Subject: Folding six-rotor aircraft for our survey crews

Hello,

We run camera and sensor flights for farms and building owners. Our crews carry the aircraft to site, and our own workshop pays for every repair. We need a folding hexacopter of the 850 mm class, measured between opposite motors. We expect to take 300 a year, for ourselves and two partner firms.

Payloads go up to 2 kg and hang up to 170 mm deep. They fix with M3 screws, and crews must be able to balance each one on site. Full thrust should be at least 1.8 times the loaded weight, with ten minutes of hover at full payload. Please aim for 3.7 kg ready to fly without payload.

It must use our present battery packs: six cells, 22.2 V, 8 Ah, 25C, 165 x 65 x 48 mm, 1.16 kg, with a QS8 plug on 150 mm leads.

With the propellers off, it has to go into our transport case, which is 600 x 550 x 450 mm inside. The arms must fold and lock by hand, without tools. On the ground people lean on the arms, so a motor has to take 32 N straight down without anything staying bent.

Arms are what we break most. A crew should be able to change one with ordinary hand tools and no soldering. We fly in dry weather only.

This is a middle-priced working machine: cost matters, but so does the repair bill. It will be built by a small plate, tube and plastics workshop. Their saw and router can't cut carbon-fibre laminate, and assembly is by hand.

Regards,
Head of flight operations

## Design

**1. Loads from the payload and from people**

I expect about 4.0 kg ready to fly: 1.65 kg of frame, the 1.16 kg pack, 0.88 kg of motors, 0.14 kg of propellers, and the rest in electrics and leads. With 2 kg of payload that is 6.0 kg, or 59 N. A thrust ratio of 1.8 then asks for 59 x 1.8 / 6 = 17.7 N a rotor.

The 32 N push on the longest arm gives 32 x 0.331 = 10.6 N m at its hinge, more than thrust does. For the legs I take a slow touchdown with all 59 N on one of them.

**2. Rotors sized to the 850 mm circle**

At propeller height, neighbouring rotors are 421 mm apart. A 381 mm (15 inch) propeller leaves 40 mm between tips. A 16 inch one (406 mm) would leave only 15 mm, and a 17 inch one (432 mm) would overlap its neighbour.

Each propeller is screwed straight to a bought 4114 outrunner, with no reducer. At 0.025 N m an ampere, 16 A gives 0.4 N m and about 21 N of thrust. Level hover at full load takes 9.8 N, or about 0.19 N m, against 0.25 N m continuous. Two 4 x 9 x 4 mm bearings carry the shaft, and a clip under the lower one takes the thrust.

On a fresh pack six motors draw up to 6 x 22 = 132 A. The pack gives 8 x 25 = 200 A, and the QS8 connector takes 180 A peak.

**3. Arms that fold down like an umbrella**

Arms that swing in the plane of the body would put three arms in the same strip on each side, at one height. Folding them down gives each its own place. The corner arms hang straight down after 95 degrees. The side arms stop at 69.5 degrees, on the skids' foam.

Folding down also puts the stop where thrust needs it. The pivot sits low, so thrust presses the cheeks' heels against the hinge block, 14 mm and more above the pivot, and the latch carries no thrust.

**4. A latch without play**

A plain pin with 0.1 mm of play, 16.5 mm from the pivot, would let the motor move 0.1 x 331 / 16.5 = 2 mm. So two springs pull a 4 mm pin into a notch with a 7 degree flank. Slot and notch run on 1.5 mm below the seated pin, which leaves room for wear. A ramp lifts the pin as the arm comes up, and fingers lift it 5.5 mm to release.

Under the 32 N push the pin sees 10.6 / 0.0165 = 640 N. Its two 3 mm ends then shear at 320 / 7.07 = 45 MPa. Bending governs, with 320 x 3.5 / 3.86 = 290 MPa at the 3.4 mm spring grooves, against a yield of over 1,000. The pin is hardened 420 stainless, because it rubs on the flank at every fold.

The pivot turns in flanged polymer bushes. A conical washer loads them with about 600 N, which gives 2 x 600 x 0.2 x 4.2 mm = 1 N m of friction. A side arm's own weight needs about 0.8 N m when it is level.

**5. Stiff arms without carbon**

Carbon tube would be lightest, but the workshop can't cut it. That leaves glass laminate or aluminium for a 20 x 1 mm tube (I = 2,701 mm4). At 21 N and 331 mm, 6061-T6 bends 21 x 331³ / (3 x 69,000 x 2,701) = 1.4 mm. G10, at 18 GPa, would bend 5.2 mm. Aluminium wins and costs weight. Under the 32 N push it sees 10,600 x 10 / 2,701 = 39 MPa, against a yield of 240.

The body is oblong and the motors lie on a circle, so two tubes are 350 mm long and four 312 mm.

**6. Two thin decks, 30 mm apart**

A single 4.5 mm plate, 35 mm wide at an arm, has I = 266 mm4. The same thickness split into 3 mm and 1.5 mm decks, 30 mm apart, has about 36,000. The arm's 10.6 N m becomes a push and pull of 10,600 / 32.25 = 330 N, or 330 / (23 x 1.5) = 10 MPa beside the upper deck's peep hole, so G10, at over 200, is enough. The lower deck is the thicker because legs, rails and pack hang from it. The gap also houses the distribution board and the leads.

**7. Legs spread against tipping**

Upright legs under the sockets would stand 136 mm apart, and about 59 x 68 / 356 = 11 N on a side motor would tip the craft. Leaning them 20 degrees would widen the track to 296 mm, but without payload the craft weighs only 39 N and would still tip at 39 x 148 / 276 = 21 N. So they lean 30 degrees: the skids stand 390 mm apart, and tipping takes 39 x 195 / 229 = 33 N. A touchdown on one leg bends it with 59 x 127 = 7.5 N m, or 45 MPa. The 240 mm legs put the tray's underside 200 mm above the floor.

With the full payload the centre of mass lies 35 mm ahead. Foam ending 138 mm from the middle would then let the craft tip at 59 x (138 - 35) / 229 = 27 N on a front motor. The skids are 374 mm long and their foam reaches 175 mm, which raises that to 59 x (175 - 35) / 192 = 43 N. Without payload, and with the pack as drawn, a front or rear motor takes 39 x 175 / 192 = 36 N. The rails are sawn to the same length.

**8. A payload that slides to balance**

The slotted tray hangs on two 10 mm rails, 70 mm apart, and slides 136 mm. With the tray's centre 274 mm ahead of the body's, 2 kg moves the centre of mass 2 x 274 / 6.0 = 91 mm ahead. The front rotors would then hover at 13.5 N and 0.26 N m, over their continuous rating.

So the full payload flies with the tray 128 mm further back and the pack 66 mm aft, held by its two rear straps. The centre of mass is then about 35 mm ahead, and the front rotors need 11.2 N and 0.21 N m. In that place the tray's rear clamp bolts stand under two key holes in the lower deck.

**9. Arms that unplug**

Two supply leads and a signal pair pass a slit rubber grip in the hinge block, run between the latch springs and along the tube, and leave it through a grommet. Supply, signal and motor leads all end in plugs, so an arm is wired on the bench.

**How the pieces are made**

- Decks, tray, controller plate and lower mount plates: G10, drilled and routed flat. Motor plates and hinge cheeks: the same way from 6061-T6.
- Arm tubes, legs, rails and skids: drawn 6061-T6, sawn; arm tubes and legs are also drilled in jigs. Rails and skids are one part.
- Hinge blocks: 1,800 a year, milled from bar in four set-ups.
- Pivot barrels, latch pins and standoffs: turned.
- Clamp halves (14,400 a year), tee halves, hangers and leg sockets: moulded in PA6-GF30. The sockets' bores have draft, which their bolts pull shut.
- End caps are pressed rubber, lead grips die-cut rubber. Skid sleeves are cut from foam tube and grooved.
- The distribution and regulator boards are etched in FR4.
- Motors, propellers, speed controllers, flight controller, plugs, bushes, springs and dampers are bought.

**Order of assembly**

1. Fit hangers, leg sockets, battery socket, distribution board, standoffs and hinge blocks to the lower deck.
2. Build each arm on the bench, with its motor and leads.
3. Hang the arm with its pivot barrel, then fit the inner two clamp nuts, washer, screw and springs. Plug it in.
4. Equip the upper deck and close the body with 28 screws.
5. Add legs, skids, foam, rails and tray, then the propellers, and the pack last, so that nobody screws a propeller to a live motor.

**Check against the brief**

- 850 mm class: met. Opposite motor axes are 850 mm apart at the tubes and 847 mm at the motors' faces.
- 3.7 kg ready to fly: missed, at about 4.0 kg. That is the price of stiffness without carbon. I ask the buyer whether 4.0 kg will do, as thrust and hover time are already reckoned with it.
- Thrust ratio of 1.8: 6 x 21 / 59 = 2.1 by calculation; to be tested.
- Ten minutes of hover: I estimate 30 A, so 80% of the pack lasts 8 x 0.8 / 30 x 60 = 12.8 minutes; to be tested.
- 170 mm payload depth: met, with 198 mm under the tray's screw heads.
- M3 fixing: met, by 3.2 mm slots. Payload balance: missed with the full payload. The full 2 kg flies only in the rear place, and still leaves the centre of mass 35 mm ahead for the rotors to trim. The pack must move on top of the body and the rails run on beneath it, hung at their ends and out of the tray's way, so that the tray can slide to the middle. Where the flight controller, the compass and the pack's socket then go, and whether the 1.5 mm upper deck carries the pack, has to be worked out.
- Transport case: met as drawn, at about 585 x 530 x 380 mm folded, against 600 x 550 x 450. The width leaves room for each skid to stand 6 mm too far out. The folded arms reach 94 mm below the skids, so the craft must be laid down or cradled. Skids 195 mm out stop the side arms about 25 degrees short of upright, which makes it 2 x (96 + 352 x 0.43 + 50 x 0.90) = 585 mm wide. A pack on top makes it taller, so whether it then still fits has to be worked out.
- Folding by hand: met for tools; the force that frees a wedged pin is to be tested.
- 32 N on a motor: to be tested. Tube and latch pin have ample margin, but the pin bears on aluminium along narrow lines and may dent it, and the nylon root clamps carry about 530 N. Both pressures have to be worked out before release, and harder bearing faces or wider clamps fitted if they are too high. By calculation the craft stays on its skids with the pack as drawn, but with little to spare: without payload it tips at 33 N on a side motor and 36 N on a front or rear one. With pack and tray left in their rear places it doesn't: the centre of mass is then 21 mm aft, and a rear motor tips it at 39 x (175 - 21) / 192 = 31 N. With the pack out as well it weighs only 28 N, and someone leaning on a side motor tips it at 28 x 195 / 229 = 24 N. A craft of 3.7 kg would still tip at 36 x 195 / 229 = 31 N, so the stance can be settled only once the craft has been weighed. The skids must become longer and wider, but at the 226 mm out that 28 N asks for, the craft would fold to about 650 mm, too wide for the case. A way round that has to be found.
- Arm change: met for tools and solder, with hexagon keys, a 5 mm socket and a flat screwdriver. The corner arms' supply plugs end 1 mm inboard of the upper deck's windows, so finger access is to be tried.
- Present packs: met as drawn. The 300 mm straps need 242 mm, and the 150 mm leads reach the QS8 socket, at most 83 mm away.
- Dry weather: met; the motors are open for cooling.
- Middle price: not costed. Craft and spare arm must be priced at 300 a year, with any milling and turning that the workshop has to buy in.

The model that follows still has the pack under the body. I won't release it until that is changed, the stance settled and the pressures on hinge block and root clamps worked out; the weight waits only for the buyer's answer.

design.py (build123d, millimetres) builds the pieces and their assembly, and ends with product, the parts list, where each made piece names the folder of its shop programs. Its other words: bodies: what moves as one, the first standing still; joins: how the copies of a body hold; joints: a tree, each at 0 in the pose drawn; after: joints that move first; holds_by: the pair that keeps a setting, or hand, or load; lifted: off the floor for this move; stops: copies that meet at the end of a range; springs: their two ends; cables: drawn only; order: each copy with the way it comes from, and how far; show: about six seconds of the product at work; in_place: wound, tied or threaded where it sits; carries: the load of its use; yearly: how many are made in a year; spec: the ratings, loads, sizes and flows of such a product; drives: what moves each axis; tools: tool points with their payload; balances: it walks, flies, swims or balances. Part 1 of 2:

FILE: design.py
"""Folding hexacopter, 850 mm: two centre plates, six umbrella arms, four legs on two skids, and a payload tray on rails."""

from math import acos, cos, degrees, radians, sin, sqrt, tan

from build123d import *


ALLOY, LAMINATE, NYLON, RUBBER = "aluminium 6061-T6", "G10 laminate", "PA6-GF30", "rubber EPDM"
STAINLESS, HARD_STAINLESS = "stainless steel 303", "stainless steel 420"
M3_CLEAR, M25_CLEAR, TAPPING_CLEAR, TAPPING_PILOT = 3.2, 2.7, 2.5, 1.8
LEAD_IN, DRAFT, ROOT_R = 0.3, 0.6, 0.8
MIN = (Align.CENTER, Align.CENTER, Align.MIN)
MAX = (Align.CENTER, Align.CENTER, Align.MAX)

# Landing gear
LEG_D, LEG_LENGTH, LEG_LEAN, TUBE_WALL = 16, 240, 30, 1
LEG_X, LEG_Y = 68, 64
LEG_HOLE = 14  # cross bolts, from each end of the tube
RAIL_D, RAIL_LENGTH = 10, 374  # rails and skids are the same 10 mm accessory tube
FOAM_D, END_FOAM, MID_FOAM = 20, 93, 92
FOAM_RIB, FOAM_GROOVE_R = 13, 1
SOFT_BORE = 9.5  # of foam sleeves and rubber caps, before they are pushed on
CAP_D, CAP_LENGTH, CAP_FLOOR = 12.5, 12, 1.5
SOCKET_D, SOCKET_SEAT, SOCKET_LENGTH, SOCKET_FLAT = 21, 7, 30, 23
SOCKET_BORE, SOCKET_SLIT = 16.1, (1.6, 18)  # the leg stands on the flat seat, and the cross bolt draws the slit socket shut on it, draft and all
SOCKET_FLANGE, SOCKET_BOLTS, SOCKET_RIB, SOCKET_ROOT_R = (31, 41, 3), (20, 32), 7, 1.2
TEE_LENGTH, TEE_HEIGHT, TEE_SEAT, TEE_WALL, TEE_BOSS = 34, 30, 7, 2.5, SOCKET_FLAT / 2
TEE_EAR, TEE_EAR_R, TEE_WEB, TEE_GAP = (14.5, 12), 3.5, 3, 0.4
LEG_SPAN = SOCKET_SEAT + LEG_LENGTH + TEE_SEAT
SKID_X, SKID_Z = LEG_X + LEG_SPAN * sin(radians(LEG_LEAN)), FOAM_D / 2

# Body
PLATE_W, PLATE_L, CORNER_R, CORNER_W = 180, 245, 128, 35
BOTTOM_T, TOP_T, GAP = 3, 1.5, 30
BOTTOM_Z = SKID_Z + LEG_SPAN * cos(radians(LEG_LEAN))
DECK_Z = BOTTOM_Z + BOTTOM_T
MID_Z, ROOF_Z, TOP_Z = DECK_Z + GAP / 2, DECK_Z + GAP, DECK_Z + GAP + TOP_T
SIDE_WINDOW = [(44, 25), (79, 25), (76.5, 60), (72, 89), (44, 40)]
WIRE_WINDOW, WIRE_WINDOW_X = (24, 22), 36
FAN_START, FAN_W, FAN_SLOTS = 65, 3, [(60, 93), (75, 99), (90, 111), (105, 99), (120, 93)]  # direction, outer end
END_HOLE_D, END_HOLES = 4.2, [(27.5, 111.5), (34.5, 111.5), (41.5, 111.5), (26, 100)]
SPARE_HOLES = [(3.5, 36), (15, 36)]
FLOOR_WINDOW, FLOOR_WINDOW_AT = (21, 24), (71.5, 31)
NOSE_SLOT, NOSE_SLOT_Y, NOSE_SLOT_PITCH = (24, 4.5), -101, 19.5
STANDOFF_D, STANDOFF_AT, STANDOFF_THREAD = 6, (57, 16), 8

# Hinge: x outward from the plate's edge, z up from the middle of the gap
ARM_COUNT, ARM_RISE = 6, 5
BLOCK_L, BLOCK_W, BLOCK_WALL, BLOCK_FLOOR = 24, 30, 6, 2.5
BLOCK_SCREWS, BLOCK_THREAD, BLOCK_DRILLED = (16, 24), 8, 10
BLOCK_WINDOW, BLOCK_THROAT = (9, 20, 3.5), 6  # length, height, corner
HINGE_PEEP = 12
LUG_W, LUG_R = 23.8, 5.5  # the fork goes over the bushes' flanges with 0.2 of play, which the pivot screw then takes up
BUSH_BORE, BUSH_D, BUSH_GRIP, BUSH_L, BUSH_FLANGE = 5.02, 7, 0.04, 4, (11, 1)  # flanged polymer bush 5 x 7 x 4
PIVOT_WASHER = (7, 0.6)
PIVOT_X, PIVOT_Z, PIVOT_D, PIVOT_PLAY = 6, -9, 5, 0.04
BARREL_LENGTH, BARREL_HEAD, BARREL_SLOT, BARREL_THREAD = 29.4, (8, 2), (1.2, 1), 9
LATCH_R, LATCH_ANGLE, LATCH_LIFT = 16.5, 68, 5.5
LATCH_SINK = 1.5  # slot and notch run on so far under the seated pin, for scatter and wear
LATCH_D, LATCH_END_D, LATCH_LENGTH, LATCH_PLAY, LATCH_FLOAT = 4, 3, 36, 0.2, 0.5
HOOK_R, HOOK_TIP, RAMP_R, RAMP_FOOT = 19, 56, 12.5, 24  # radii and directions from the pivot
HOOK_TAPER = 7  # degrees, self-locking: the springs wedge the pin between this flank and the far wall of the cheeks' slots
SPRING_D, SPRING_WIRE, SPRING_Y, SPRING_GROOVE = 6.3, 0.6, 5.7, (0.7, 0.3)  # its hooks, 5.1 inside, go round the barrel
GRIP, GRIP_CORNER, GRIP_SLIT = (21, 19, 5), 1.5, (12, 2.6)  # a rubber plate in the block's windows takes the pull of folding off the plugs, which can be pushed through it
SIDE_FOLD, CORNER_FOLD = 69.5, 90 + ARM_RISE  # the side arms come to rest on the skids, the others hang straight down

# Arm: x along it from the pivot
TUBE_D, TUBE_Z, TUBE_START, LONG_TUBE, SHORT_TUBE = 20, 9, 13, 350, 312
CLAMP_L, CLAMP_H, CLAMP_T, CLAMP_BOLTS, CLAMP_GAP = 30, 13, 5, 25, 0.6
CLAMP_RECESS, CLAMP_RECESS_PITCH = (4, 2.2, 3.2), 15.5  # cores out the corners
PIP_D, PIP_HOLE = 2.4, 2.5  # a pip in each saddle clocks the tube, so that the motor stands upright
ROOT_CLAMPS = (16.5, 35.5)
CHEEK_T, CHEEK_END, CHEEK_WINDOW, CHEEK_HEEL = 2, 38.5, (14, 17), 14

# Motor mount: x along the arm from the motor's axis, z up from the tube's axis
TUBE_OVERHANG, TIP_CLAMP = 32, 27
MOUNT_L, MOUNT_W, MOUNT_END_R, MOUNT_DISC = 70, 32, 36, 48
MOTOR_PLATE_T, LOWER_PLATE_T = 2, 1.5
MOTOR_BOLTS, SPARE_BOLTS, SHAFT_HOLE = 25, (19, 25), 9  # the motors' M3 crosses: 25 x 25 for 41 mm stators, and between its holes 19 x 25 for 35 mm ones
TIE_SLOT, TIE_SLOT_Y = (40, 3.6), 12.4
PORT_D, PORT_X, PORT_WINDOW = 12, -14, (14, 11)  # where the wires leave the tube; it passes their plug
PORT_GROMMET = (10, 15, 1)  # bore, lips' diameter and thickness
LEAD_D, SIGNAL_D, BATTERY_LEAD_D = 3, 1.6, 5.5  # over the silicone of 16 AWG, a signal pair and 10 AWG
SLEEVED_D, PAYLOAD_LEAD_D = 2.4, 1.8  # over the glass-fibre sleeve of the regulator's leads, and the silicone of 20 AWG
SIGNAL_RISE = 1.8  # the signal pair lies in the groove between the two supply leads
MR30, MR30_PINS, MR30_BODY = (11.5, 5.2), 3.5, 8  # Amass MR30, three poles
PHASE_X, PHASE_Y, PHASE_WINDOW = 10, 12.8, (13, 6.6)  # the motor's plug stands in the motor plate, so that no lead lies on a cut edge
ESC, ESC_X, TIE_X, TIE_W, TIE_T = (30, 12, 8), 11, 0.5, 3.6, 1

# Motor, 4114: z up from its mounting face
MOTOR_D, MOTOR_H, BASE_D, BASE_T, BEARING_TUBE_D = 46, 30, 44, 4.5, 13
SHAFT_D, BEARING_D, BEARING_W, RACE_D, BEARING_Z = 4, 9, 4, 5.6, (1.5, 18)  # 684ZZ
STATOR_D, STATOR_H, STATOR_Z, YOKE_D, TEETH, TOOTH_W, SHOE = 41, 14, 8, 24, 24, 1.6, (1, 4)
MAGNETS, AIR_GAP, BELL_WALL, BELL_Z, BELL_ROOF, BELL_HUB_D = 22, 0.3, 1, 6.5, 25, 20
CLIP = (3.2, 7, 0.6)  # DIN 6799

# Propeller, 15 x 5.5: radius, leading edge, trailing edge, twist, thickness, thickness of the edges
HUB_T, HUB_SCREWS = 4, 12  # 4 mm bore and two M3 holes 12 apart: the usual direct mount
BLADE = [(14, 10, 10, 0, 4, 4), (22, 10, 11, 7, 3.8, 2.8), (33, 11, 14, 16, 3.2, 1.4), (50, 13, 20, 20, 2.8, 0.7), (75, 14, 24, 16.5, 2.6, 0.6),
         (100, 13.5, 22.5, 12.5, 2.3, 0.5), (125, 12.5, 18.5, 10, 2, 0.5), (150, 11.5, 14.5, 8.5, 1.7, 0.5), (170, 10, 11, 7.5, 1.4, 0.5),
         (181, 8.5, 9, 7, 1.2, 0.5), (187, 6, 8, 7, 1, 0.5), (190.5, 2, 7.5, 7, 0.8, 0.5)]
PROP_ANGLES = (96, 96, 87, 89, 92, 93)  # from each arm
THRUST = 21  # newtons at full throttle

# Rails and tray
RAIL_X, RAIL_FRONT, HANGER_Y = 35, -338, (-90, -23)
HANGER_W, HANGER_T, HANGER_H = 18, 6, 14
HANGER_BORE, HANGER_SLIT = 10.1, 1.2  # it slides freely on the rail until its bolt is tightened
HANGER_SIDE, HANGER_TRAP, HANGER_RIB = 5.2, 5.1, (1.5, 2)  # the flat side and a rib hold the bolt's M2.5 nut by two flats
HANGER_EARS, HANGER_BOLT = (HANGER_TRAP + HANGER_RIB[0], 16), HANGER_SIDE + HANGER_TRAP / 2
HANGER_SCREWS, HANGER_PILOT, HANGER_CORE = (-6, 2.2), 8, (5.5, 3)
TRAY, TRAY_Y, TRAY_HANGERS = (88, 100, 2), -274, 92
TRAY_SLOT_W, TRAY_SLOTS = 3.2, [(0, 8, 35), (22.5, 16, 36), (45, 8, 46), (67.5, 16, 50), (90, 8, 46)]  # direction, from, to
RAIL_Z = BOTTOM_Z - HANGER_H
TRAY_Z = RAIL_Z - HANGER_H - TRAY[2]

# Electrics
DAMPERS, DAMPER_D, DAMPER_H, DAMPER_NECK, DAMPER_LIP = (50, 80), 11, 8, 6.5, 2
SHELF, SHELF_EAR = (44, 66), 14
CONTROLLER = (28, 46, 8)
GH_PITCH, GH_PLUG, GH_DEPTH, GH_KEY = 1.25, (7, 4.2), 4, (1.5, 0.8)  # JST GH: length and height, how far it goes in, its latch
SIGNAL_WAYS, RECEIVER_WAYS, COMPASS_WAYS, POWER_WAYS = 2, 4, 5, 6
SIGNAL_PITCH, RECEIVER_PLUG_Y, COMPASS_PLUG_Y, POWER_PLUG_Y = 5, 11.5, 12, -12.5  # along the flight controller's sides
RECEIVER, RECEIVER_Y = (18, 12, 5), 73
COMPASS, COMPASS_AT = (14, 14, 3), (-11, 110)  # under the top plate's tail, beside its middle slot, clear of the pack's leads
AERIAL_AT, AERIAL_DROP = (68, 34), 85  # the tubes and the pack screen radio, so an aerial hangs through a floor window on each side
BOARD_T, SPACER_D, SPACER_H = 1.6, 6, 3
REGULATOR, REGULATOR_Y, REGULATOR_HOLES = 36, -103, 30.5  # the 30.5 mm stack pattern
REGULATOR_IN, REGULATOR_OUT = [(-15.5, 7), (-15.5, 2.5)], [(-2.5, 15.5), (0, 15.5), (2.5, 15.5)]
HUB, HUB_CORNER, HUB_HOLES = (60, 80), 2, (24, 44)
HUB_SOCKET_PITCH, HUB_FEED_Y = 32, -16  # the plugs lie under the top plate's windows, where fingers reach them
PAYLOAD_PADS = [(-8, -37), (-11.5, -37)]
BATTERY_WIRE, FEED_WIRE, PAYLOAD_WIRE = 3.6, 1.5, 1.2  # holes for the leads' cores
XT30, XT30_PINS, XT30_BODY = (10.2, 5.2), 5, 6  # Amass XT30PW and XT30U
XT30_LEGS, XT30_TABS = (8, 1.9), (3, 11, 1)  # the socket's holes: how far behind the board's edge, the tabs' pitch, diameter
PLUG_L, PLUG_NOSE, PLUG_WALL, PLUG_PLAY = 13, 6, 0.6, 0.1  # of XT30 and MR30 alike
OUTLET, OUTLET_Y, OUTLET_TIE_Y = (6.5, 18, 4), -109, -104  # JST RCY
BATTERY, BATTERY_Y, PAD = (48, 165, 65), 23.5, (44, 26, 5)
STRAP_Y, STRAP_W, STRAP_T, STRAP_SLOT = (-49, 50, 96), 16, 1.2, (20, 3)  # against a payload the pack slides aft, up to y = 90, and hangs in the rear two
MAIN_BODY, MAIN_NOSE, MAIN_PINS, MAIN_SCREWS = (28, 15), (25, 12), 13, 38  # QS8, two 8 mm poles
MAIN_FLANGE, MAIN_MOUTH, MAIN_STROKE, MAIN_GRIP = 5, 15, 12, 16
BATTERY_BEND, BATTERY_LOOP = 3 * BATTERY_LEAD_D, (48, 88)  # the pack's leads, 150 long, leave it and turn back so far under the plate
MAIN_Y = BATTERY_Y - BATTERY[1] / 2 - BATTERY_BEND
OUTLET_X = -NOSE_SLOT_PITCH / 2
SHELF_Z = TOP_Z + DAMPER_H
HUB_TOP, REGULATOR_TOP = DECK_Z + SPACER_H + BOARD_T, TOP_Z + SPACER_H + BOARD_T
BATTERY_TOP = BOTTOM_Z - PAD[2]

ARMS = range(ARM_COUNT)
SIDES = (-1, 1)
PITCH = 360 / ARM_COUNT
IS_SIDE = [k % 3 == 0 for k in ARMS]
RIGHT_LEFT = [1 if cos(radians(k * PITCH)) > 0 else -1 for k in ARMS]
AFT_FORE = [0 if IS_SIDE[k] else 1 if k < 3 else -1 for k in ARMS]
EDGE = [PLATE_W / 2 if side else CORNER_R for side in IS_SIDE]


def polar(r, angle, about=(0, 0)):
    return about[0] + r * cos(radians(angle)), about[1] + r * sin(radians(angle))


def turned(point, angle):
    return polar(point[1], angle + 90, polar(point[0], angle))


def facing(side):
    """Turns +x to that side."""
    return Rot(0, 0, 90 - 90 * side)


def quartered(points):
    return [(sx * x, sy * y) for x, y in points for sx in SIDES for sy in SIDES]


def grid(size, about=(0, 0)):
    return [(about[0] + x, about[1] + y) for x, y in quartered([(size[0] / 2, size[1] / 2)])]


BLOCK_HOLES = grid(BLOCK_SCREWS, (-BLOCK_L / 2, 0))
FRAME_HOLES = [turned((EDGE[k] + x, y), k * PITCH) for k in ARMS for x, y in BLOCK_HOLES] + quartered([STANDOFF_AT])
LEG_HOLES = [hole for at in quartered([(LEG_X, LEG_Y)]) for hole in grid(SOCKET_BOLTS, at)]
HANGER_HOLES = [(s * (RAIL_X + x), y) for s in SIDES for y in HANGER_Y for x in HANGER_SCREWS]
TRAY_HOLES = [(s * (RAIL_X - x), t * TRAY_HANGERS / 2) for s in SIDES for t in SIDES for x in HANGER_SCREWS]
KEY_HOLES = [(s * (RAIL_X - HANGER_BOLT), -END_HOLES[-1][1]) for s in SIDES]  # under two holes of the top plate: a key reaches the rear bolts of the tray when it is slid aft
ROOT_BOLTS = [(x, TUBE_Z + s * CLAMP_BOLTS / 2) for x in ROOT_CLAMPS for s in SIDES]
TIP_BOLTS = grid((2 * TIP_CLAMP, CLAMP_BOLTS))
MOTOR_HOLES = [polar(MOTOR_BOLTS / 2, 90 * n) for n in range(4)]
TEE_BOLTS = [(-TEE_EAR[0], TEE_EAR[1]), TEE_EAR]
BATTERY_PADS = [(s * MAIN_PINS / 2, 0) for s in SIDES]
HUB_SOCKETS = [(RIGHT_LEFT[k], AFT_FORE[k] * HUB_SOCKET_PITCH) for k in ARMS] + [(-1, HUB_FEED_Y)]  # side and y: six arms, then the regulator
PORTS = [(RIGHT_LEFT[k], AFT_FORE[k] * SIGNAL_PITCH, SIGNAL_WAYS) for k in ARMS] + [
    (-1, COMPASS_PLUG_Y, COMPASS_WAYS), (1, RECEIVER_PLUG_Y, RECEIVER_WAYS), (1, POWER_PLUG_Y, POWER_WAYS)]
CONTROLLER_PORTS = [(Pos(side * CONTROLLER[0] / 2, y, CONTROLLER[2] / 2) * facing(side), ways) for side, y, ways in PORTS]


# Plates

def plate_outline():
    side, end = (turned((CORNER_R, s * CORNER_W / 2), PITCH) for s in SIDES)
    with BuildSketch() as outline:
        with BuildLine():
            for s in SIDES:
                ThreePointArc((s * side[0], -side[1]), (s * PLATE_W / 2, 0), (s * side[0], side[1]))
                ThreePointArc((-end[0], s * end[1]), (0, s * PLATE_L / 2), (end[0], s * end[1]))
            for a, b in zip(quartered([side]), quartered([end])):
                Line(a, b)
        make_face()
    return outline.sketch


def make_bottom_plate():
    with BuildPart() as plate:
        extrude(plate_outline(), amount=BOTTOM_T, dir=(0, 0, 1))
        with BuildSketch():
            with Locations(*quartered([FLOOR_WINDOW_AT])):
                RectangleRounded(*FLOOR_WINDOW, 3)
            with Locations((0, NOSE_SLOT_Y)), GridLocations(NOSE_SLOT_PITCH, 0, 3, 1):
                SlotOverall(*NOSE_SLOT, rotation=90)
            with Locations(*[(s * (BATTERY[0] + STRAP_SLOT[1]) / 2, y) for s in SIDES for y in STRAP_Y]):
                SlotOverall(*STRAP_SLOT, rotation=90)
            with Locations((0, MAIN_Y)):
                RectangleRounded(MAIN_BODY[0] + 0.4, MAIN_BODY[1] + 0.4, 2)
        extrude(amount=BOTTOM_T, mode=Mode.SUBTRACT)
        with Locations(*FRAME_HOLES, *LEG_HOLES, *grid(HUB_HOLES), *[(s * MAIN_SCREWS / 2, MAIN_Y) for s in SIDES]):
            Hole(M3_CLEAR / 2)
        with Locations(*HANGER_HOLES):
            Hole(TAPPING_CLEAR / 2)
        with Locations(*KEY_HOLES):
            Hole(END_HOLE_D / 2)
    return plate.part


def make_top_plate():
    with BuildPart() as plate:
        extrude(plate_outline(), amount=TOP_T, dir=(0, 0, 1))
        with BuildSketch() as windows:
            Polygon(*SIDE_WINDOW, align=None)
            fillet(windows.vertices(), 4)
            mirror(about=Plane.YZ)
            mirror(about=Plane.XZ)
        extrude(amount=TOP_T, both=True, mode=Mode.SUBTRACT)
        with BuildSketch():
            with GridLocations(2 * WIRE_WINDOW_X, 0, 2, 1):
                RectangleRounded(*WIRE_WINDOW, 3)
            for angle, end in FAN_SLOTS:
                with PolarLocations((FAN_START + end) / 2, 2, angle):
                    SlotOverall(end - FAN_START, FAN_W)
            with Locations(*[Rot(0, 0, k * PITCH) * Pos(EDGE[k] - BLOCK_L / 2, 0) for k in ARMS]):
                RectangleRounded(HINGE_PEEP, HINGE_PEEP, 3)
        extrude(amount=TOP_T, mode=Mode.SUBTRACT)
        with Locations(*FRAME_HOLES, *quartered(SPARE_HOLES), *grid((REGULATOR_HOLES, REGULATOR_HOLES), (0, REGULATOR_Y))):
            Hole(M3_CLEAR / 2)
        with Locations(*quartered(END_HOLES)):
            Hole(END_HOLE_D / 2)
        with Locations(*grid(DAMPERS)):
            Hole(DAMPER_NECK / 2)
    return plate.part


def make_controller_plate():
    ear = Vector(DAMPERS[0] / 2, DAMPERS[1] / 2)
    slant = degrees(acos(ear.X / ear.length))
    with BuildPart() as plate:
        with BuildSketch() as outline:
            Rectangle(*SHELF)
            for s in SIDES:
                SlotCenterToCenter(2 * ear.length, SHELF_EAR, rotation=s * slant)
            fillet([v for v in outline.vertices() if Vector(v).length < ear.length - 1], 4)
            for x, y in quartered([(18, 12)]):
                SlotCenterPoint((x, y), (x, y * 1.4), FAN_W, mode=Mode.SUBTRACT)
        extrude(amount=TOP_T)
        with Locations(*grid(DAMPERS)):
            Hole(DAMPER_NECK / 2)
    return plate.part


def make_tray():
    slots = {((way + s * angle) % 360, start, end) for angle, start, end in TRAY_SLOTS for s in SIDES for way in (0, 180)}
    with BuildPart() as tray:
        with BuildSketch():
            RectangleRounded(*TRAY[:2], 1.5)
            for angle, start, end in sorted(slots):
                with PolarLocations((start + end) / 2, 1, angle):
                    SlotOverall(end - start, TRAY_SLOT_W, mode=Mode.SUBTRACT)
        extrude(amount=TRAY[2])
        Hole(M3_CLEAR / 2)
        with Locations(*TRAY_HOLES):
            Hole(TAPPING_CLEAR / 2)
    return tray.part


def mount_outline(disc=0):
    with BuildSketch() as outline:
        Rectangle(MOUNT_L + 2, MOUNT_W)
        for s in SIDES:
            with Locations((s * (MOUNT_L / 2 - MOUNT_END_R), 0)):
                Circle(MOUNT_END_R, mode=Mode.INTERSECT)
        if disc:
            Circle(disc / 2)
        fillet([v for v in outline.vertices() if abs(abs(v.Y) - MOUNT_W / 2) < 0.01], 3)
    return outline.sketch


def make_motor_plate():
    with BuildPart() as plate:
        extrude(mount_outline(MOUNT_DISC), amount=MOTOR_PLATE_T)
        with BuildSketch(), Locations((PHASE_X, PHASE_Y)):
            RectangleRounded(MR30[0] + 0.6, MR30[1] + 0.6, 1.3)
        extrude(amount=MOTOR_PLATE_T, mode=Mode.SUBTRACT)
        Hole(SHAFT_HOLE / 2)
        with Locations(*MOTOR_HOLES, *[polar(SPARE_BOLTS[n % 2] / 2, 45 + 90 * n) for n in range(4)]):
            Hole(M3_CLEAR / 2)
        with Locations(*TIP_BOLTS):
            Hole(M25_CLEAR / 2)
    return plate.part


def make_lower_plate():
    with BuildPart() as plate:
        extrude(mount_outline(), amount=LOWER_PLATE_T)
        with BuildSketch():
            with GridLocations(0, 2 * TIE_SLOT_Y, 1, 2):
                SlotOverall(*TIE_SLOT)
            with Locations((ESC_X - ESC[0] / 2 - PORT_WINDOW[0] / 2, 0)):
                RectangleRounded(*PORT_WINDOW, 2)
            with Locations((PHASE_X, TIE_SLOT_Y + (TIE_SLOT[1] - PHASE_WINDOW[1]) / 2)):
                RectangleRounded(*PHASE_WINDOW, 1.5)
        extrude(amount=LOWER_PLATE_T, mode=Mode.SUBTRACT)
        with Locations(*TIP_BOLTS):
            Hole(M25_CLEAR / 2)
    return plate.part


# Tubes

def ring(outside, inside, length, z=0):
    with BuildPart() as part:
        with BuildSketch(Plane.XY.offset(z)):
            Circle(outside / 2)
            Circle(inside / 2, mode=Mode.SUBTRACT)
        extrude(amount=length)
    return part.part


def arm_tube(length):
    with BuildPart() as tube:
        with BuildSketch(Plane.YZ):
            Circle(TUBE_D / 2)
            Circle(TUBE_D / 2 - TUBE_WALL, mode=Mode.SUBTRACT)
        extrude(amount=length)
        chamfer(tube.edges().filter_by(GeomType.CIRCLE), LEAD_IN)  # leads and fingers meet the ends
        with Locations((length - TUBE_OVERHANG + PORT_X, 0, 0)):
            Cylinder(PORT_D / 2, TUBE_D, align=MAX, mode=Mode.SUBTRACT)
        with Locations(*[Pos(x - TUBE_START, 0, 0) * Rot(90, 0, 0) for x in ROOT_CLAMPS], *[Pos(length - TUBE_OVERHANG + s * TIP_CLAMP, 0, 0) for s in SIDES]):
            Hole(PIP_HOLE / 2)
    return tube.part


def make_long_arm_tube():
    return arm_tube(LONG_TUBE)


def make_short_arm_tube():
    return arm_tube(SHORT_TUBE)


def make_leg_tube():
    with BuildPart() as tube:
        add(ring(LEG_D, LEG_D - 2 * TUBE_WALL, LEG_LENGTH))
        with Locations(*[Pos(0, 0, z) * Rot(0, 90, 0) for z in (LEG_HOLE, LEG_LENGTH - LEG_HOLE)]):
            Hole(M25_CLEAR / 2)
    return tube.part


def make_rail():
    return ring(RAIL_D, RAIL_D - 2 * TUBE_WALL, RAIL_LENGTH)


def foam_grooves(length):
    count = round(length / FOAM_RIB) - 1
    return [length / 2 + (n - (count - 1) / 2) * FOAM_RIB for n in range(count)]


def ribbed_sleeve(length):
    with BuildPart() as sleeve:
        with BuildSketch(Plane.XZ):
            with Locations((SOFT_BORE / 2, 0)):
                Rectangle((FOAM_D - SOFT_BORE) / 2, length, align=Align.MIN)
            with Locations(*[(FOAM_D / 2, z) for z in foam_grooves(length)]):
                Circle(FOAM_GROOVE_R, mode=Mode.SUBTRACT)
        revolve(axis=Axis.Z)
    return sleeve.part


def make_end_sleeve():
    return ribbed_sleeve(END_FOAM)


def make_middle_sleeve():
    return ribbed_sleeve(MID_FOAM)


# Hinge

def lug_outline():
    """Seen from the side, about the pivot: a boss, a ramp that lifts the latch pin, and the notch on whose tapered flank it seats."""
    flank = lambda along: -LATCH_D / 2 / cos(radians(HOOK_TAPER)) - (along - LATCH_R) * tan(radians(HOOK_TAPER))
    back, depth = LATCH_D / 2 + LEAD_IN, LATCH_R - LATCH_SINK - LEAD_IN
    notch = lambda along, across: turned((along, across), LATCH_ANGLE)
    leave = RAMP_FOOT - degrees(acos(LUG_R / RAMP_R))
    with BuildSketch() as lug:
        with BuildLine():
            Line((-PIVOT_X, -LUG_R), (0, -LUG_R))
            CenterArc((0, 0), LUG_R, -90, 90 + leave)
            Polyline(polar(LUG_R, leave), polar(RAMP_R, RAMP_FOOT), polar(HOOK_R, HOOK_TIP), notch(HOOK_R, flank(HOOK_R)), notch(depth, flank(depth)))
            ThreePointArc(notch(depth, flank(depth)), notch(depth - (back - flank(depth)) / 2, (back + flank(depth)) / 2), notch(depth, back))
            Polyline(notch(depth, back), notch(HOOK_R, back), (-PIVOT_X, notch(HOOK_R, back)[1]), (-PIVOT_X, -LUG_R))
        make_face()
        fillet([v for v in lug.vertices() if abs(v.X + PIVOT_X) > 0.01 and abs(Vector(v).length - RAMP_R) < 0.01], 3)
    return lug.sketch


def make_hinge_block():
    channel = BLOCK_W - 2 * BLOCK_WALL
    with BuildPart() as block:
        with Locations((-BLOCK_L / 2, 0, 0)):
            Box(BLOCK_L, BLOCK_W, GAP)
        with BuildSketch(Plane.XZ), Locations((PIVOT_X, PIVOT_Z)):
            add(lug_outline())
        extrude(amount=LUG_W / 2, both=True)
        with BuildSketch(Plane.XY.offset(BLOCK_FLOOR - GAP / 2)):
            Rectangle(3 * BLOCK_L, channel)
        extrude(amount=GAP, mode=Mode.SUBTRACT)
        with BuildSketch(), Locations((BLOCK_L - BLOCK_THROAT, 0)):
            RectangleRounded(2 * BLOCK_L, channel, BLOCK_THROAT)
        extrude(amount=GAP, both=True, mode=Mode.SUBTRACT)
        with BuildSketch(Plane.XZ), Locations((-BLOCK_L / 2, 0)):
            RectangleRounded(*BLOCK_WINDOW)
        extrude(amount=BLOCK_W, both=True, mode=Mode.SUBTRACT)
        for s in SIDES:
            with Locations(Pos(PIVOT_X, s * LUG_W / 2, PIVOT_Z) * Rot(-s * 90, 0, 0)):
                CounterSinkHole(BUSH_D / 2, BUSH_D / 2 + LEAD_IN, LUG_W / 2, 90)
            with Locations(*[Pos(x, y, s * GAP / 2) * Rot(90 - s * 90, 0, 0) for x, y in BLOCK_HOLES]):
                Hole(3 / 2, BLOCK_THREAD)
                Hole(2.5 / 2, BLOCK_DRILLED)
    return block.part


def make_hinge_cheek():
    """Its heel bears on the block when the arm is up, and its lower edge when it hangs down."""
    low, high = TUBE_Z - CLAMP_L / 2, TUBE_Z + CLAMP_L / 2
    heel = lambda z: turned((-PIVOT_X, z), -ARM_RISE)
    with BuildPart() as cheek:
        with BuildSketch() as outline:
            with BuildLine():
                CenterArc((0, 0), LUG_R, 180, 90)
                Polyline((0, -LUG_R), (3, low), (CHEEK_END, low), (CHEEK_END, high), heel((high - PIVOT_X * sin(radians(ARM_RISE))) / cos(radians(ARM_RISE))),
                         heel(CHEEK_HEEL), (-LUG_R, 0))
            make_face()
            fillet([v for v in outline.vertices() if v.Y > high - 0.01 or v.X > CHEEK_END - 0.01], 1.5)
            with Locations((sum(ROOT_CLAMPS) / 2, TUBE_Z)):
                RectangleRounded(*CHEEK_WINDOW, 2, mode=Mode.SUBTRACT)
            with Locations(turned((LATCH_R + (LATCH_LIFT - LATCH_SINK) / 2, -LATCH_PLAY / 2), LATCH_ANGLE - ARM_RISE)):
                SlotCenterToCenter(LATCH_LIFT + LATCH_SINK, LATCH_END_D + LATCH_PLAY, rotation=LATCH_ANGLE - ARM_RISE, mode=Mode.SUBTRACT)
        extrude(amount=CHEEK_T, dir=(0, 0, 1))
        with Locations((0, 0, CHEEK_T)):
            CounterSinkHole(PIVOT_D / 2, PIVOT_D / 2 + LEAD_IN, counter_sink_angle=90)
        with Locations(*ROOT_BOLTS):
            Hole(M25_CLEAR / 2)
    return cheek.part


def make_pivot_bush():
    """z = 0 is the lug's outer face."""
    flange_d, flange_t = BUSH_FLANGE
    with BuildPart() as bush:
        Cylinder(flange_d / 2, flange_t, align=MIN)
        Cylinder((BUSH_D + BUSH_GRIP) / 2, BUSH_L - flange_t, align=MAX)
        ends = bush.edges().filter_by(GeomType.CIRCLE).group_by(Axis.Z)
        chamfer(ends[0] + ends[-1], LEAD_IN)
        with Locations((0, 0, flange_t)):
            CounterSinkHole(BUSH_BORE / 2, BUSH_BORE / 2 + LEAD_IN, counter_sink_angle=90)
    return bush.part


def make_pivot_barrel():
    head_d, head_t = BARREL_HEAD
    with BuildPart() as barrel:
        Cylinder((PIVOT_D - PIVOT_PLAY) / 2, BARREL_LENGTH, align=MIN)
        Cylinder(head_d / 2, head_t, align=MAX)
        ends = barrel.edges().filter_by(GeomType.CIRCLE).group_by(Axis.Z)
        chamfer(ends[0] + ends[-1], LEAD_IN)
        with Locations((0, 0, BARREL_LENGTH)):
            Hole(3 / 2, BARREL_THREAD)
            Hole(2.5 / 2, BARREL_THREAD + 2)
        with Locations((0, 0, -head_t)):
            Box(2 * head_d, *BARREL_SLOT, align=MIN, mode=Mode.SUBTRACT)
    return barrel.part


def make_latch_pin():
    width, depth = SPRING_GROOVE
    with BuildPart() as pin:
        Cylinder(LATCH_D / 2, 2 * (CLAMP_H - LATCH_FLOAT))
        Cylinder(LATCH_END_D / 2, LATCH_LENGTH)
        ends = pin.edges().filter_by(GeomType.CIRCLE).group_by(Axis.Z)
        chamfer(ends[0] + ends[-1], LEAD_IN)
        for s in SIDES:
            add(ring(LATCH_D + 1, LATCH_D - 2 * depth, width, s * SPRING_Y - width / 2), mode=Mode.SUBTRACT)
    return pin.part


def make_latch_spring():
    """Along z from the pivot's axis: a coil between two hooks of its own size, one round the barrel and one in the latch pin's groove."""
    mean, inside = (SPRING_D - SPRING_WIRE) / 2, SPRING_D / 2 - SPRING_WIRE
    hooks = (inside - (PIVOT_D - PIVOT_PLAY) / 2, LATCH_R + LATCH_D / 2 - SPRING_GROOVE[1] - inside)
    start, end = hooks[0] + mean, hooks[1] - mean
    with BuildPart() as spring:
        add(ring(SPRING_D, 2 * inside, end - start, start))
        with Locations(*[(0, 0, z) for z in hooks]):
            Torus(mean, SPRING_WIRE / 2, rotation=(90, 0, 0))
        for z in (start + SPRING_WIRE / 4, end - SPRING_WIRE / 4):
            with Locations((0, 0, z)):
                Box(SPRING_WIRE * 0.8, SPRING_D - SPRING_WIRE, SPRING_WIRE * 0.4)
    return spring.part


def make_clamp_half():
    with BuildPart() as clamp:
        with BuildSketch():
            RectangleRounded(CLAMP_L, CLAMP_T, 1)
        extrude(amount=CLAMP_H - CLAMP_GAP / 2, taper=DRAFT)
        with Locations((0, 0, CLAMP_H)):
            Cylinder(TUBE_D / 2, 2 * CLAMP_T, rotation=(90, 0, 0), mode=Mode.SUBTRACT)
        with Locations((0, 0, CLAMP_H - TUBE_D / 2 + TUBE_WALL)):
            Cylinder(PIP_D / 2, 2 * TUBE_WALL, align=MAX)
        chamfer(clamp.faces().filter_by(Plane.XY).sort_by_distance((0, 0, CLAMP_H))[0].edges(), LEAD_IN)
        with BuildSketch(), GridLocations(CLAMP_BOLTS, 0, 2, 1):
            Circle(M25_CLEAR / 2)
        extrude(amount=CLAMP_H, taper=-DRAFT, mode=Mode.SUBTRACT)
        with BuildSketch(), GridLocations(CLAMP_RECESS_PITCH, 0, 2, 1):
            SlotOverall(*CLAMP_RECESS[:2])
        extrude(amount=CLAMP_RECESS[2], taper=2, mode=Mode.SUBTRACT)
    return clamp.part


def make_lead_grip():
    with BuildPart() as grip:
        with BuildSketch():
            RectangleRounded(*GRIP[:2], GRIP_CORNER)
            SlotOverall(*GRIP_SLIT, rotation=90, mode=Mode.SUBTRACT)
        extrude(amount=GRIP[2])
    return grip.part


def make_standoff():
    with BuildPart() as standoff:
        Cylinder(STANDOFF_D / 2, GAP, align=MIN)
        chamfer(standoff.edges().filter_by(GeomType.CIRCLE), LEAD_IN)
        with Locations(Pos(0, 0, GAP), Rot(180, 0, 0)):
            Hole(3 / 2, STANDOFF_THREAD)
            Hole(2.5 / 2, STANDOFF_THREAD + 2)
    return standoff.part


# Landing gear and hangers

FLANGE_PLANE = Plane.XY.rotated((0, LEG_LEAN, 0))


def make_leg_socket(drilled=True):
    """Along z, the leg's axis; the flange lies aslant."""
    length, width, thick = SOCKET_FLANGE
    draft = tan(radians(DRAFT))
    bolt_z = SOCKET_SEAT + LEG_HOLE
    with BuildPart() as socket:
        with BuildSketch(Plane.XY.offset(-SOCKET_SEAT)):
            Circle(SOCKET_D / 2 + (SOCKET_LENGTH + SOCKET_SEAT) * draft)
        extrude(amount=SOCKET_LENGTH + SOCKET_SEAT, taper=DRAFT)
        split(bisect_by=FLANGE_PLANE.offset(1), keep=Keep.TOP)
        for z, inset in ((0, 0), (thick / cos(radians(LEG_LEAN)), 0.1)):
            with BuildSketch(Plane((0, 0, z), FLANGE_PLANE.x_dir, FLANGE_PLANE.z_dir)):
                RectangleRounded(length - 2 * inset, width - 2 * inset, 4.5 - inset)
        loft(ruled=True)
        fillet(socket.faces().filter_by(FLANGE_PLANE).sort_by(Axis((0, 0, 0), FLANGE_PLANE.z_dir))[-1].inner_wires()[0].edges(), SOCKET_ROOT_R)
        with BuildSketch(Plane.XY.offset(-SOCKET_SEAT)):
            Rectangle(SOCKET_FLAT + 2 * (bolt_z + SOCKET_SEAT) * draft, SOCKET_RIB)
        extrude(amount=SOCKET_LENGTH + SOCKET_SEAT, taper=DRAFT)
        split(bisect_by=FLANGE_PLANE, keep=Keep.TOP)
        with BuildSketch(Plane.XZ):
            bore, inner = SOCKET_BORE / 2, LEG_D / 2 - TUBE_WALL
            mouth = bore + (SOCKET_LENGTH - SOCKET_SEAT) * draft
            Polygon((0, -SOCKET_SEAT), (inner - 4 * SOCKET_SEAT * draft, -SOCKET_SEAT), (inner, SOCKET_SEAT), (bore, SOCKET_SEAT),
                    (mouth, SOCKET_LENGTH - 0.6), (mouth + 0.6, SOCKET_LENGTH), (0, SOCKET_LENGTH), align=None)
        revolve(axis=Axis.Z, mode=Mode.SUBTRACT)
        with BuildSketch(Plane.XZ), Locations((0, SOCKET_LENGTH)):
            Trapezoid(SOCKET_SLIT[0] + 2 * SOCKET_SLIT[1] * draft, SOCKET_SLIT[1], 90 - DRAFT, rotation=180, align=(Align.CENTER, Align.MIN))
        extrude(amount=SOCKET_D, both=True, mode=Mode.SUBTRACT)
        if drilled:
            with Locations(*[FLANGE_PLANE.location * Pos(x, y, thick + 1) for x, y in grid(SOCKET_BOLTS)]):
                Hole(M3_CLEAR / 2, thick + 2)
            with Locations(Pos(0, 0, bolt_z) * Rot(0, 90, 0)):
                Hole(M25_CLEAR / 2)
    return socket.part


def make_tee_half():
    """x along the skid, y up the leg, z out from the plane in which the two halves meet."""
    bolt = (0, TEE_SEAT + LEG_HOLE)
    with BuildPart() as tee:
        with BuildSketch(Plane.YZ):
            Circle(RAIL_D / 2 + TEE_WALL)
        extrude(amount=TEE_LENGTH / 2, both=True)
        with BuildSketch(Plane.ZX.offset(TEE_SEAT - TEE_WALL)):
            Circle(LEG_D / 2 + TEE_WALL)
        extrude(amount=TEE_HEIGHT - TEE_SEAT + TEE_WALL)
        with BuildSketch():
            with Locations((0, TEE_EAR[1])):
                SlotCenterToCenter(2 * TEE_EAR[0], 2 * TEE_EAR_R)
            Rectangle(TEE_LENGTH - 1, TEE_EAR[1], align=(Align.CENTER, Align.MIN))
        extrude(amount=TEE_WEB)
        with Locations(bolt):
            Cone(3.7, 3.2, TEE_BOSS, align=MIN)
        split(bisect_by=Plane.XY.offset(TEE_GAP / 2), keep=Keep.TOP)
        fillet([e for e in tee.edges().filter_by(GeomType.LINE) if abs(e.center().Z - TEE_WEB) < 0.01 and abs(e.center().X) < TEE_EAR[0] - 0.5 and e.center().Y < TEE_EAR[1]], ROOT_R)
        fillet(tee.edges().filter_by(GeomType.BSPLINE).sort_by(Axis.Z)[-1], ROOT_R)
        Cylinder(RAIL_D / 2, 2 * TEE_LENGTH, rotation=(0, 90, 0), mode=Mode.SUBTRACT)
        with BuildSketch(Plane.ZX.offset(TEE_SEAT)):
            Circle(LEG_D / 2)
        extrude(amount=TEE_HEIGHT, mode=Mode.SUBTRACT)
        with Locations(bolt, *TEE_BOLTS):
            Hole(M25_CLEAR / 2)
    return tee.part


def make_end_cap():
    with BuildPart() as cap:
        Cylinder(CAP_D / 2, CAP_LENGTH, align=MIN)
        fillet(cap.edges().sort_by(Axis.Z)[0], 1.5)
        with Locations((0, 0, CAP_LENGTH)):
            CounterSinkHole(SOFT_BORE / 2, RAIL_D / 2 + LEAD_IN, CAP_LENGTH - CAP_FLOOR, 90)
    return cap.part


def make_hanger():
    """A slit clamp about the rail's axis z; its foot lies toward -y, its two ears toward +x."""
    outward = (Align.MIN, Align.CENTER)
    with BuildPart() as hanger:
        with BuildSketch():
            Circle(HANGER_W / 2)
            Rectangle(HANGER_W, HANGER_H, align=(Align.CENTER, Align.MAX))
            with Locations((HANGER_SIDE, 0)):
                Rectangle(HANGER_W, 2 * HANGER_H, align=outward, mode=Mode.SUBTRACT)
            Rectangle(HANGER_SIDE + HANGER_EARS[0], HANGER_EARS[1], align=outward)
            with Locations((HANGER_SIDE + HANGER_TRAP, -HANGER_EARS[1] / 2)):
                Rectangle(*HANGER_RIB, align=(Align.MIN, Align.MAX))
            with Locations((sum(HANGER_SCREWS) / 2, -(HANGER_H + HANGER_BORE / 2) / 2)):
                SlotOverall(*HANGER_CORE, rotation=90, mode=Mode.SUBTRACT)
        extrude(amount=HANGER_T / 2, both=True)
        with Locations(Pos(0, 0, HANGER_T / 2), Pos(0, 0, -HANGER_T / 2) * Rot(180, 0, 0)):
            CounterSinkHole(HANGER_BORE / 2, HANGER_BORE / 2 + LEAD_IN, counter_sink_angle=90)
        Box(HANGER_W, HANGER_SLIT, HANGER_T, align=(*outward, Align.CENTER), mode=Mode.SUBTRACT)
        with Locations(*[Pos(x, -HANGER_H, 0) * Rot(90, 0, 0) for x in HANGER_SCREWS]):
            Hole(TAPPING_PILOT / 2, HANGER_PILOT)
        with BuildSketch(Plane.XZ.offset(-HANGER_EARS[1] / 2)), Locations((HANGER_BOLT, 0)):
            Circle(M25_CLEAR / 2)
        extrude(amount=HANGER_EARS[1], taper=-DRAFT, mode=Mode.SUBTRACT)
    return hanger.part


# Boards

def make_distribution_board():
    with BuildPart() as board:
        with BuildSketch():
            RectangleRounded(*HUB, HUB_CORNER)
        extrude(amount=BOARD_T)
        with Locations(*grid(HUB_HOLES)):
            Hole(M3_CLEAR / 2)
        with Locations(*BATTERY_PADS):
            Hole(BATTERY_WIRE / 2)
        with Locations(*PAYLOAD_PADS):
            Hole(PAYLOAD_WIRE / 2)
        for back, pitch, d in ((XT30_LEGS[0], XT30_PINS, XT30_LEGS[1]), XT30_TABS):
            with Locations(*[(side * (HUB[0] / 2 - back), y) for side, y in HUB_SOCKETS]), GridLocations(0, pitch, 1, 2):
                Hole(d / 2)
    return board.part


def make_regulator_board():
    with BuildPart() as board:
        with BuildSketch():
            RectangleRounded(REGULATOR, REGULATOR, 2)
        extrude(amount=BOARD_T)
        with GridLocations(REGULATOR_HOLES, REGULATOR_HOLES, 2, 2):
            Hole(M3_CLEAR / 2)
        with Locations(*REGULATOR_IN):
            Hole(FEED_WIRE / 2)
    return board.part


# Bought: motor and propellers

def make_motor_base():
    with BuildPart() as base:
        Cylinder(BASE_D / 2, BASE_T, align=MIN)
        chamfer(base.edges().sort_by(Axis.Z)[0], 1)
        Cylinder(BEARING_TUBE_D / 2, STATOR_Z + STATOR_H, align=MIN)
        Cylinder(BEARING_TUBE_D / 2 + 1, STATOR_Z, align=MIN)
        with BuildSketch():
            for n in range(4):
                SlotArc(CenterArc((0, 0), 16.5, 27 + 90 * n, 36, mode=Mode.PRIVATE), 8)
        extrude(amount=BASE_T, mode=Mode.SUBTRACT)
        Hole(BEARING_D / 2 - 0.6)
        Cylinder(BEARING_D / 2, BEARING_Z[0] + BEARING_W, align=MIN, mode=Mode.SUBTRACT)
        with Locations((0, 0, BEARING_Z[1])):
            Cylinder(BEARING_D / 2, BEARING_W, align=MIN, mode=Mode.SUBTRACT)
        with Locations(*MOTOR_HOLES):
            Hole(3 / 2)
    return base.part


def make_motor_stator():
    with BuildPart() as stator:
        with BuildSketch(Plane.XY.offset(STATOR_Z)):
            Circle(YOKE_D / 2)
            with PolarLocations(STATOR_D / 3, TEETH):
                Rectangle(STATOR_D / 3, TOOTH_W)
            with PolarLocations(STATOR_D / 2, TEETH):
                Rectangle(2 * SHOE[0], SHOE[1])
            Circle(STATOR_D / 2, mode=Mode.INTERSECT)
            Circle(BEARING_TUBE_D / 2, mode=Mode.SUBTRACT)
        extrude(amount=STATOR_H)
    return stator.part


def make_motor_winding():
    with BuildPart() as winding:
        add(ring(STATOR_D - 2 * SHOE[0] - 0.4, YOKE_D + 0.4, STATOR_H + 4.5, STATOR_Z - 2.5))
        with Locations((0, 0, STATOR_Z)), PolarLocations(STATOR_D / 3, TEETH):
            Box(STATOR_D / 3, TOOTH_W, STATOR_H, align=MIN, mode=Mode.SUBTRACT)
        with Locations((0, 0, STATOR_Z - 1.5)), PolarLocations(STATOR_D / 3, TEETH, 180 / TEETH):
            Box(STATOR_D / 3, 0.5, 2 * STATOR_H, align=MIN, mode=Mode.SUBTRACT)
    return winding.part


def make_motor_bell():
    r, hub = MOTOR_D / 2, BELL_HUB_D / 2
    with BuildPart() as bell:
        with BuildSketch(Plane.XZ):
            Polygon((SHAFT_D / 2, BEARING_Z[1] + BEARING_W), (RACE_D / 2, BEARING_Z[1] + BEARING_W), (RACE_D / 2, BELL_ROOF), (r - 3, BELL_ROOF),
                    (r - BELL_WALL, BELL_ROOF - 2), (r - BELL_WALL, BELL_Z), (r, BELL_Z), (r, BELL_ROOF - 1), (r - 2, BELL_ROOF + 1.5), (hub + 1, BELL_ROOF + 3.5), (hub, MOTOR_H), (SHAFT_D / 2, MOTOR_H), align=None)
        revolve(axis=Axis.Z)
        with BuildSketch(Plane.XY.offset(BELL_ROOF)):
            for n in range(6):
                SlotArc(CenterArc((0, 0), 16.5, 20 + 60 * n, 20, mode=Mode.PRIVATE), 7)
        extrude(amount=MOTOR_H, mode=Mode.SUBTRACT)
        with GridLocations(HUB_SCREWS, 0, 2, 1):
            Hole(3 / 2)
    return bell.part

def make_motor_magnets():
    inner = STATOR_D / 2 + AIR_GAP
    with BuildPart() as magnets:
        with BuildSketch(Plane.XY.offset(STATOR_Z)):
            Circle(MOTOR_D / 2 - BELL_WALL)
            Circle(inner, mode=Mode.SUBTRACT)
            with PolarLocations(inner, MAGNETS):
                Rectangle(2, 0.8, mode=Mode.SUBTRACT)
        extrude(amount=STATOR_H)
    return magnets.part


def make_motor_shaft():
    with BuildPart() as shaft:
        Cylinder(SHAFT_D / 2, MOTOR_H + HUB_T + LEAD_IN, align=MIN)
        chamfer(shaft.edges().sort_by(Axis.Z)[-1], LEAD_IN)
        add(ring(SHAFT_D + 1, CLIP[0], CLIP[2], BEARING_Z[0] - CLIP[2]), mode=Mode.SUBTRACT)
    return shaft.part


def make_motor_clip():
    with BuildPart() as clip:
        add(ring(CLIP[1], CLIP[0], CLIP[2], BEARING_Z[0] - CLIP[2]))
        with Locations((CLIP[1] / 2, 0, BEARING_Z[0])):
            Box(CLIP[1], CLIP[0] - 0.5, 2, mode=Mode.SUBTRACT)
    return clip.part


def make_bearing_outer_ring():
    return ring(BEARING_D, RACE_D + 0.1, BEARING_W)


def make_bearing_inner_ring():
    return ring(RACE_D, SHAFT_D, BEARING_W)


def blade_section(r, lead, trail, twist, thick, edge):
    """A cambered aerofoil across the blade at radius r."""
    top, bottom = [], []
    for s in (0, 0.1, 0.3, 0.55, 0.8, 1):
        y = lead - s * (lead + trail)
        middle = HUB_T / 2 + y * tan(radians(twist)) + (thick - edge) * 2.4 * s * (1 - s)
        half = (edge + (thick - edge) * 2.6 * sqrt(s) * (1 - s)) / 2
        top.append((r, y, middle + half))
        bottom.append((r, y, middle - half))
    with BuildLine() as section:
        Spline(*top)
        Line(top[-1], bottom[-1])
        Spline(*bottom[::-1])
        Line(bottom[0], top[0])
    return Face(section.wire())


def make_propeller_ccw():
    root, half_width = BLADE[0][:2]
    with BuildPart() as blade:
        loft([blade_section(*row) for row in BLADE])
    with BuildPart() as propeller:
        Box(2 * root, 2 * half_width, HUB_T, align=MIN)
        with PolarLocations(0, 2):
            add(blade.part)
        Hole(SHAFT_D / 2 + 0.02)
        with GridLocations(HUB_SCREWS, 0, 2, 1):
            Hole(M3_CLEAR / 2)
    return propeller.part


def make_propeller_cw():
    with BuildPart() as propeller:
        mirror(make_propeller_ccw(), about=Plane.XZ)
    return propeller.part


# Bought: electrics, rubber parts and fasteners

def rounded_box(size, radius):
    with BuildPart() as box:
        Box(*size, align=MIN)
        fillet(box.edges(), radius)
    return box.part


def make_speed_controller():
    return rounded_box(ESC, 0.5)


def make_flight_controller():
    with BuildPart() as case:
        with BuildSketch():
            RectangleRounded(*CONTROLLER[:2], 2.5)
        extrude(amount=CONTROLLER[2])
        chamfer(case.edges().group_by(Axis.Z)[-1], 0.8)
        for place, ways in CONTROLLER_PORTS:
            with BuildSketch(Plane(place * Plane.YZ.location)):
                add(small_plug_face(ways, PLUG_PLAY))
            extrude(amount=-GH_DEPTH, mode=Mode.SUBTRACT)
    return case.part


def small_plug_face(ways, play=0):
    with BuildSketch() as face:
        Rectangle((ways + 1) * GH_PITCH + play, GH_PLUG[1] + play)
        with Locations((0, GH_PLUG[1] / 2)):
            Rectangle(GH_KEY[0] + play, 2 * GH_KEY[1] + play)
    return face.sketch


def small_plug(ways):
    """JST GH; x points out of its socket."""
    with BuildPart() as plug:
        with BuildSketch(Plane.YZ.offset(-GH_DEPTH)):
            add(small_plug_face(ways))
        extrude(amount=GH_PLUG[0])
    return plug.part


def keyed_face(size, inset=0):
    """The outline of an Amass plug: the two cut corners let it in one way round only."""
    with BuildSketch() as face:
        Rectangle(size[0] - 2 * inset, size[1] - 2 * inset)
        chamfer(face.vertices().group_by(Axis.X)[-1], size[1] / 3 - inset / 2)
        fillet(face.vertices().group_by(Axis.X)[0], 1 - inset)
    return face.sketch


def keyed_plug(size):
    """Along x from its mouth."""
    with BuildPart() as plug:
        with BuildSketch(Plane.YZ):
            add(keyed_face(size))
        extrude(amount=PLUG_L)
        with BuildSketch(Plane.YZ):
            add(keyed_face(size, PLUG_WALL))
        extrude(amount=PLUG_NOSE, mode=Mode.SUBTRACT)
    return plug.part


def keyed_socket(size, length):
    """Its nose points along x from the shoulder that the plug stops on."""
    with BuildPart() as socket:
        with BuildSketch(Plane.YZ):
            add(keyed_face(size))
        extrude(amount=-length)
        with BuildSketch(Plane.YZ):
            add(keyed_face(size, PLUG_WALL + PLUG_PLAY / 2))
        extrude(amount=PLUG_NOSE)
    return socket.part


def make_board_socket():
    """XT30PW: two angled legs and two tabs go through the board."""
    foot = -XT30[1] / 2 - BOARD_T - 0.5
    with BuildPart() as socket:
        add(keyed_socket(XT30, XT30_BODY))
        with Locations((-XT30_LEGS[0], 0, 0)), GridLocations(0, XT30_PINS, 1, 2):
            Box(2 * (XT30_LEGS[0] - XT30_BODY), XT30_LEGS[1], XT30_LEGS[1])
            Cylinder(XT30_LEGS[1] / 2 - PLUG_PLAY, -foot, align=MAX)
        with Locations((-XT30_TABS[0], 0, 0)):
            Box(2, XT30_TABS[1] + XT30_TABS[2], 1)
            with GridLocations(0, XT30_TABS[1], 1, 2):
                Box(XT30_TABS[2] / 2, XT30_TABS[2] / 2, -foot, align=MAX)
    return socket.part


def make_payload_socket():
    """Its mouth looks toward -y."""
    width, length, height = OUTLET
    with BuildPart() as socket:
        Box(*OUTLET, align=MIN)
        with BuildSketch(Plane.XZ.offset(length / 2)), Locations((0, height / 2)):
            add(keyed_face((width, height), PLUG_WALL))
        extrude(amount=-length / 2, mode=Mode.SUBTRACT)
    return socket.part


def make_receiver():
    return rounded_box(RECEIVER, 0.8)


def make_compass():
    return rounded_box(COMPASS, 0.5)


def make_battery():
    return rounded_box(BATTERY, 3)


def make_battery_pad():
    with BuildPart() as pad:
        with BuildSketch():
            RectangleRounded(*PAD[:2], 3)
        extrude(amount=PAD[2])
    return pad.part


def band(corners, thick, width):
    """A closed strap round these corners in the XZ plane."""
    with BuildPart() as strap:
        with BuildSketch(Plane.XZ):
            Polygon(*corners, align=None)
            offset(amount=thick)
            Polygon(*corners, align=None, mode=Mode.SUBTRACT)
        extrude(amount=width / 2, both=True)
    return strap.part


def make_battery_strap():
    x, low = BATTERY[0] / 2, -BOTTOM_T - PAD[2] - BATTERY[2]
    return band([(-x, low), (x, low), (x, 0), (-x, 0)], STRAP_T, STRAP_W)


def cable_tie(corners):
    with BuildPart() as tie:
        add(band(corners, TIE_T, TIE_W))
        with Locations((0, 0, corners[0][1] - TIE_T / 2)):
            Box(5, TIE_W + 1.4, 3.5, align=MAX)
    return tie.part


def make_cable_tie():
    x, low = TIE_SLOT_Y - TIE_SLOT[1] / 2, -LOWER_PLATE_T - ESC[2]
    return cable_tie([(-ESC[1] / 2, low), (ESC[1] / 2, low), (x, -LOWER_PLATE_T), (x, 0), (-x, 0), (-x, -LOWER_PLATE_T)])


def make_outlet_tie():
    x, (width, _, height) = (NOSE_SLOT_PITCH - NOSE_SLOT[1]) / 2, OUTLET
    return cable_tie([(-x, -BOTTOM_T), (x, -BOTTOM_T), (x, 0), (width / 2, height), (-width / 2, height), (-x, 0)])


def make_battery_socket():
    """z = 0 is the plate's underside; the mouth looks down."""
    with BuildPart() as socket:
        with BuildSketch():
            SlotCenterToCenter(MAIN_SCREWS, MAIN_BODY[1] + 2)
        extrude(amount=-MAIN_FLANGE)
        with BuildSketch(Plane.XY.offset(-MAIN_MOUTH)):
            RectangleRounded(*MAIN_BODY, 2)
        extrude(amount=MAIN_MOUTH + HUB_TOP - BOTTOM_Z)
        with BuildSketch(Plane.XY.offset(-MAIN_MOUTH)):
            add(keyed_face(MAIN_NOSE, -PLUG_PLAY / 2))
        extrude(amount=MAIN_STROKE, mode=Mode.SUBTRACT)
        with GridLocations(MAIN_SCREWS, 0, 2, 1):
            Hole(3 / 2)
    return socket.part


def make_battery_plug():
    with BuildPart() as plug:
        with BuildSketch(Plane.XY.offset(-MAIN_MOUTH)):
            add(keyed_face(MAIN_NOSE))
        extrude(amount=MAIN_STROKE)
        with BuildSketch(Plane.XY.offset(-MAIN_MOUTH)):
            RectangleRounded(*MAIN_BODY, 2)
        extrude(amount=-MAIN_GRIP)
    return plug.part


def make_damper():
    """z = 0 is the upper face of the top plate."""
    with BuildPart() as damper:
        with BuildSketch(Plane.XZ) as section:
            with Locations((DAMPER_D / 4, DAMPER_H / 2)):
                Rectangle(DAMPER_D / 2, DAMPER_H)
            fillet(section.vertices().group_by(Axis.X)[-1], 1.8)
        revolve(axis=Axis.Z)
        with Locations((0, 0, DAMPER_H / 2)):
            Cylinder(DAMPER_NECK / 2, DAMPER_H + 2 * TOP_T)
        with Locations((0, 0, DAMPER_H + TOP_T), Pos(0, 0, -TOP_T) * Rot(180, 0, 0)):
            Cone(DAMPER_D / 2 - 1, DAMPER_NECK / 2, DAMPER_LIP, align=MIN)
        Hole(1.5)
    return damper.part


def make_port_grommet():
    """As it lies in the round wall of the tube, whose axis is x."""
    bore, lip_d, lip_t = PORT_GROMMET
    with BuildPart() as grommet:
        with BuildSketch(Plane.YZ):
            Circle(TUBE_D / 2 + lip_t)
            Circle(TUBE_D / 2, mode=Mode.SUBTRACT)
            Circle(TUBE_D / 2 - TUBE_WALL)
        extrude(amount=lip_d, both=True)
        Cylinder(lip_d / 2, TUBE_D, align=MAX, mode=Mode.INTERSECT)
        Cylinder(PORT_D / 2, TUBE_D, align=MAX)
        Cylinder(TUBE_D / 2 + lip_t, 2 * lip_d, rotation=(0, 90, 0), mode=Mode.INTERSECT)
        Cylinder(TUBE_D / 2 - TUBE_WALL - lip_t, 2 * lip_d, rotation=(0, 90, 0), mode=Mode.SUBTRACT)
        Hole(bore / 2)
    return grommet.part


def button_screw(d, length):
    """ISO 7380."""
    head_d, head_h, key = {2.5: (4.7, 1.4, 1.5), 3: (5.7, 1.65, 2)}[d]
    with BuildPart() as screw:
        with BuildSketch(Plane.XZ):
            with BuildLine():
                Polyline((key * 0.62, head_h), (0, head_h), (0, -length), (d * 0.38, -length), (d / 2, d * 0.12 - length), (d / 2, 0), (head_d / 2, 0), (head_d / 2, 0.25))
                RadiusArc((head_d / 2, 0.25), (key * 0.62, head_h), -d)
            make_face()
        revolve(axis=Axis.Z)
        with BuildSketch(Plane.XY.offset(head_h)):
            RegularPolygon(key / 2, 6, major_radius=False)
        extrude(amount=-head_h * 0.65, mode=Mode.SUBTRACT)
    return screw.part


def cap_screw(d, length):
    """ISO 4762."""
    head_d, key = {2.5: (4.5, 2)}[d]
    with BuildPart() as screw:
        Cylinder(head_d / 2, d, align=MIN)
        Cylinder(d / 2, length, align=MAX)
        ends = screw.edges().filter_by(GeomType.CIRCLE).group_by(Axis.Z)
        chamfer(ends[0] + ends[-1], 0.25)
        with BuildSketch(Plane.XY.offset(d)):
            RegularPolygon(key / 2, 6, major_radius=False)
        extrude(amount=-d / 2, mode=Mode.SUBTRACT)
    return screw.part


def lock_nut(d):
    """ISO 10511."""
    flats, hexagon, height = {2.5: (5, 2, 2.75), 3: (5.5, 2.4, 4)}[d]
    with BuildPart() as nut:
        with BuildSketch():
            RegularPolygon(flats / 2, 6, major_radius=False)
        extrude(amount=hexagon)
        with Locations((0, 0, hexagon)):
            Cone(flats * 0.47, flats * 0.4, height - hexagon, align=MIN)
        Hole(d / 2)
    return nut.part


def tapping_screw(d, length):
    with BuildPart() as screw:
        with BuildSketch(Plane.XZ):
            Polygon((0, -length), (0.2, -length), (d / 2, 0.8 * d - length), (d / 2, 0), (2.1, 0), (2.1, 1.05), (1.4, 1.8), (0, 1.8), align=None)
        revolve(axis=Axis.Z)
        with Locations((0, 0, 1.8)), PolarLocations(0, 2, 0, 180):
            Box(2.2, 0.5, 2, mode=Mode.SUBTRACT)
    return screw.part
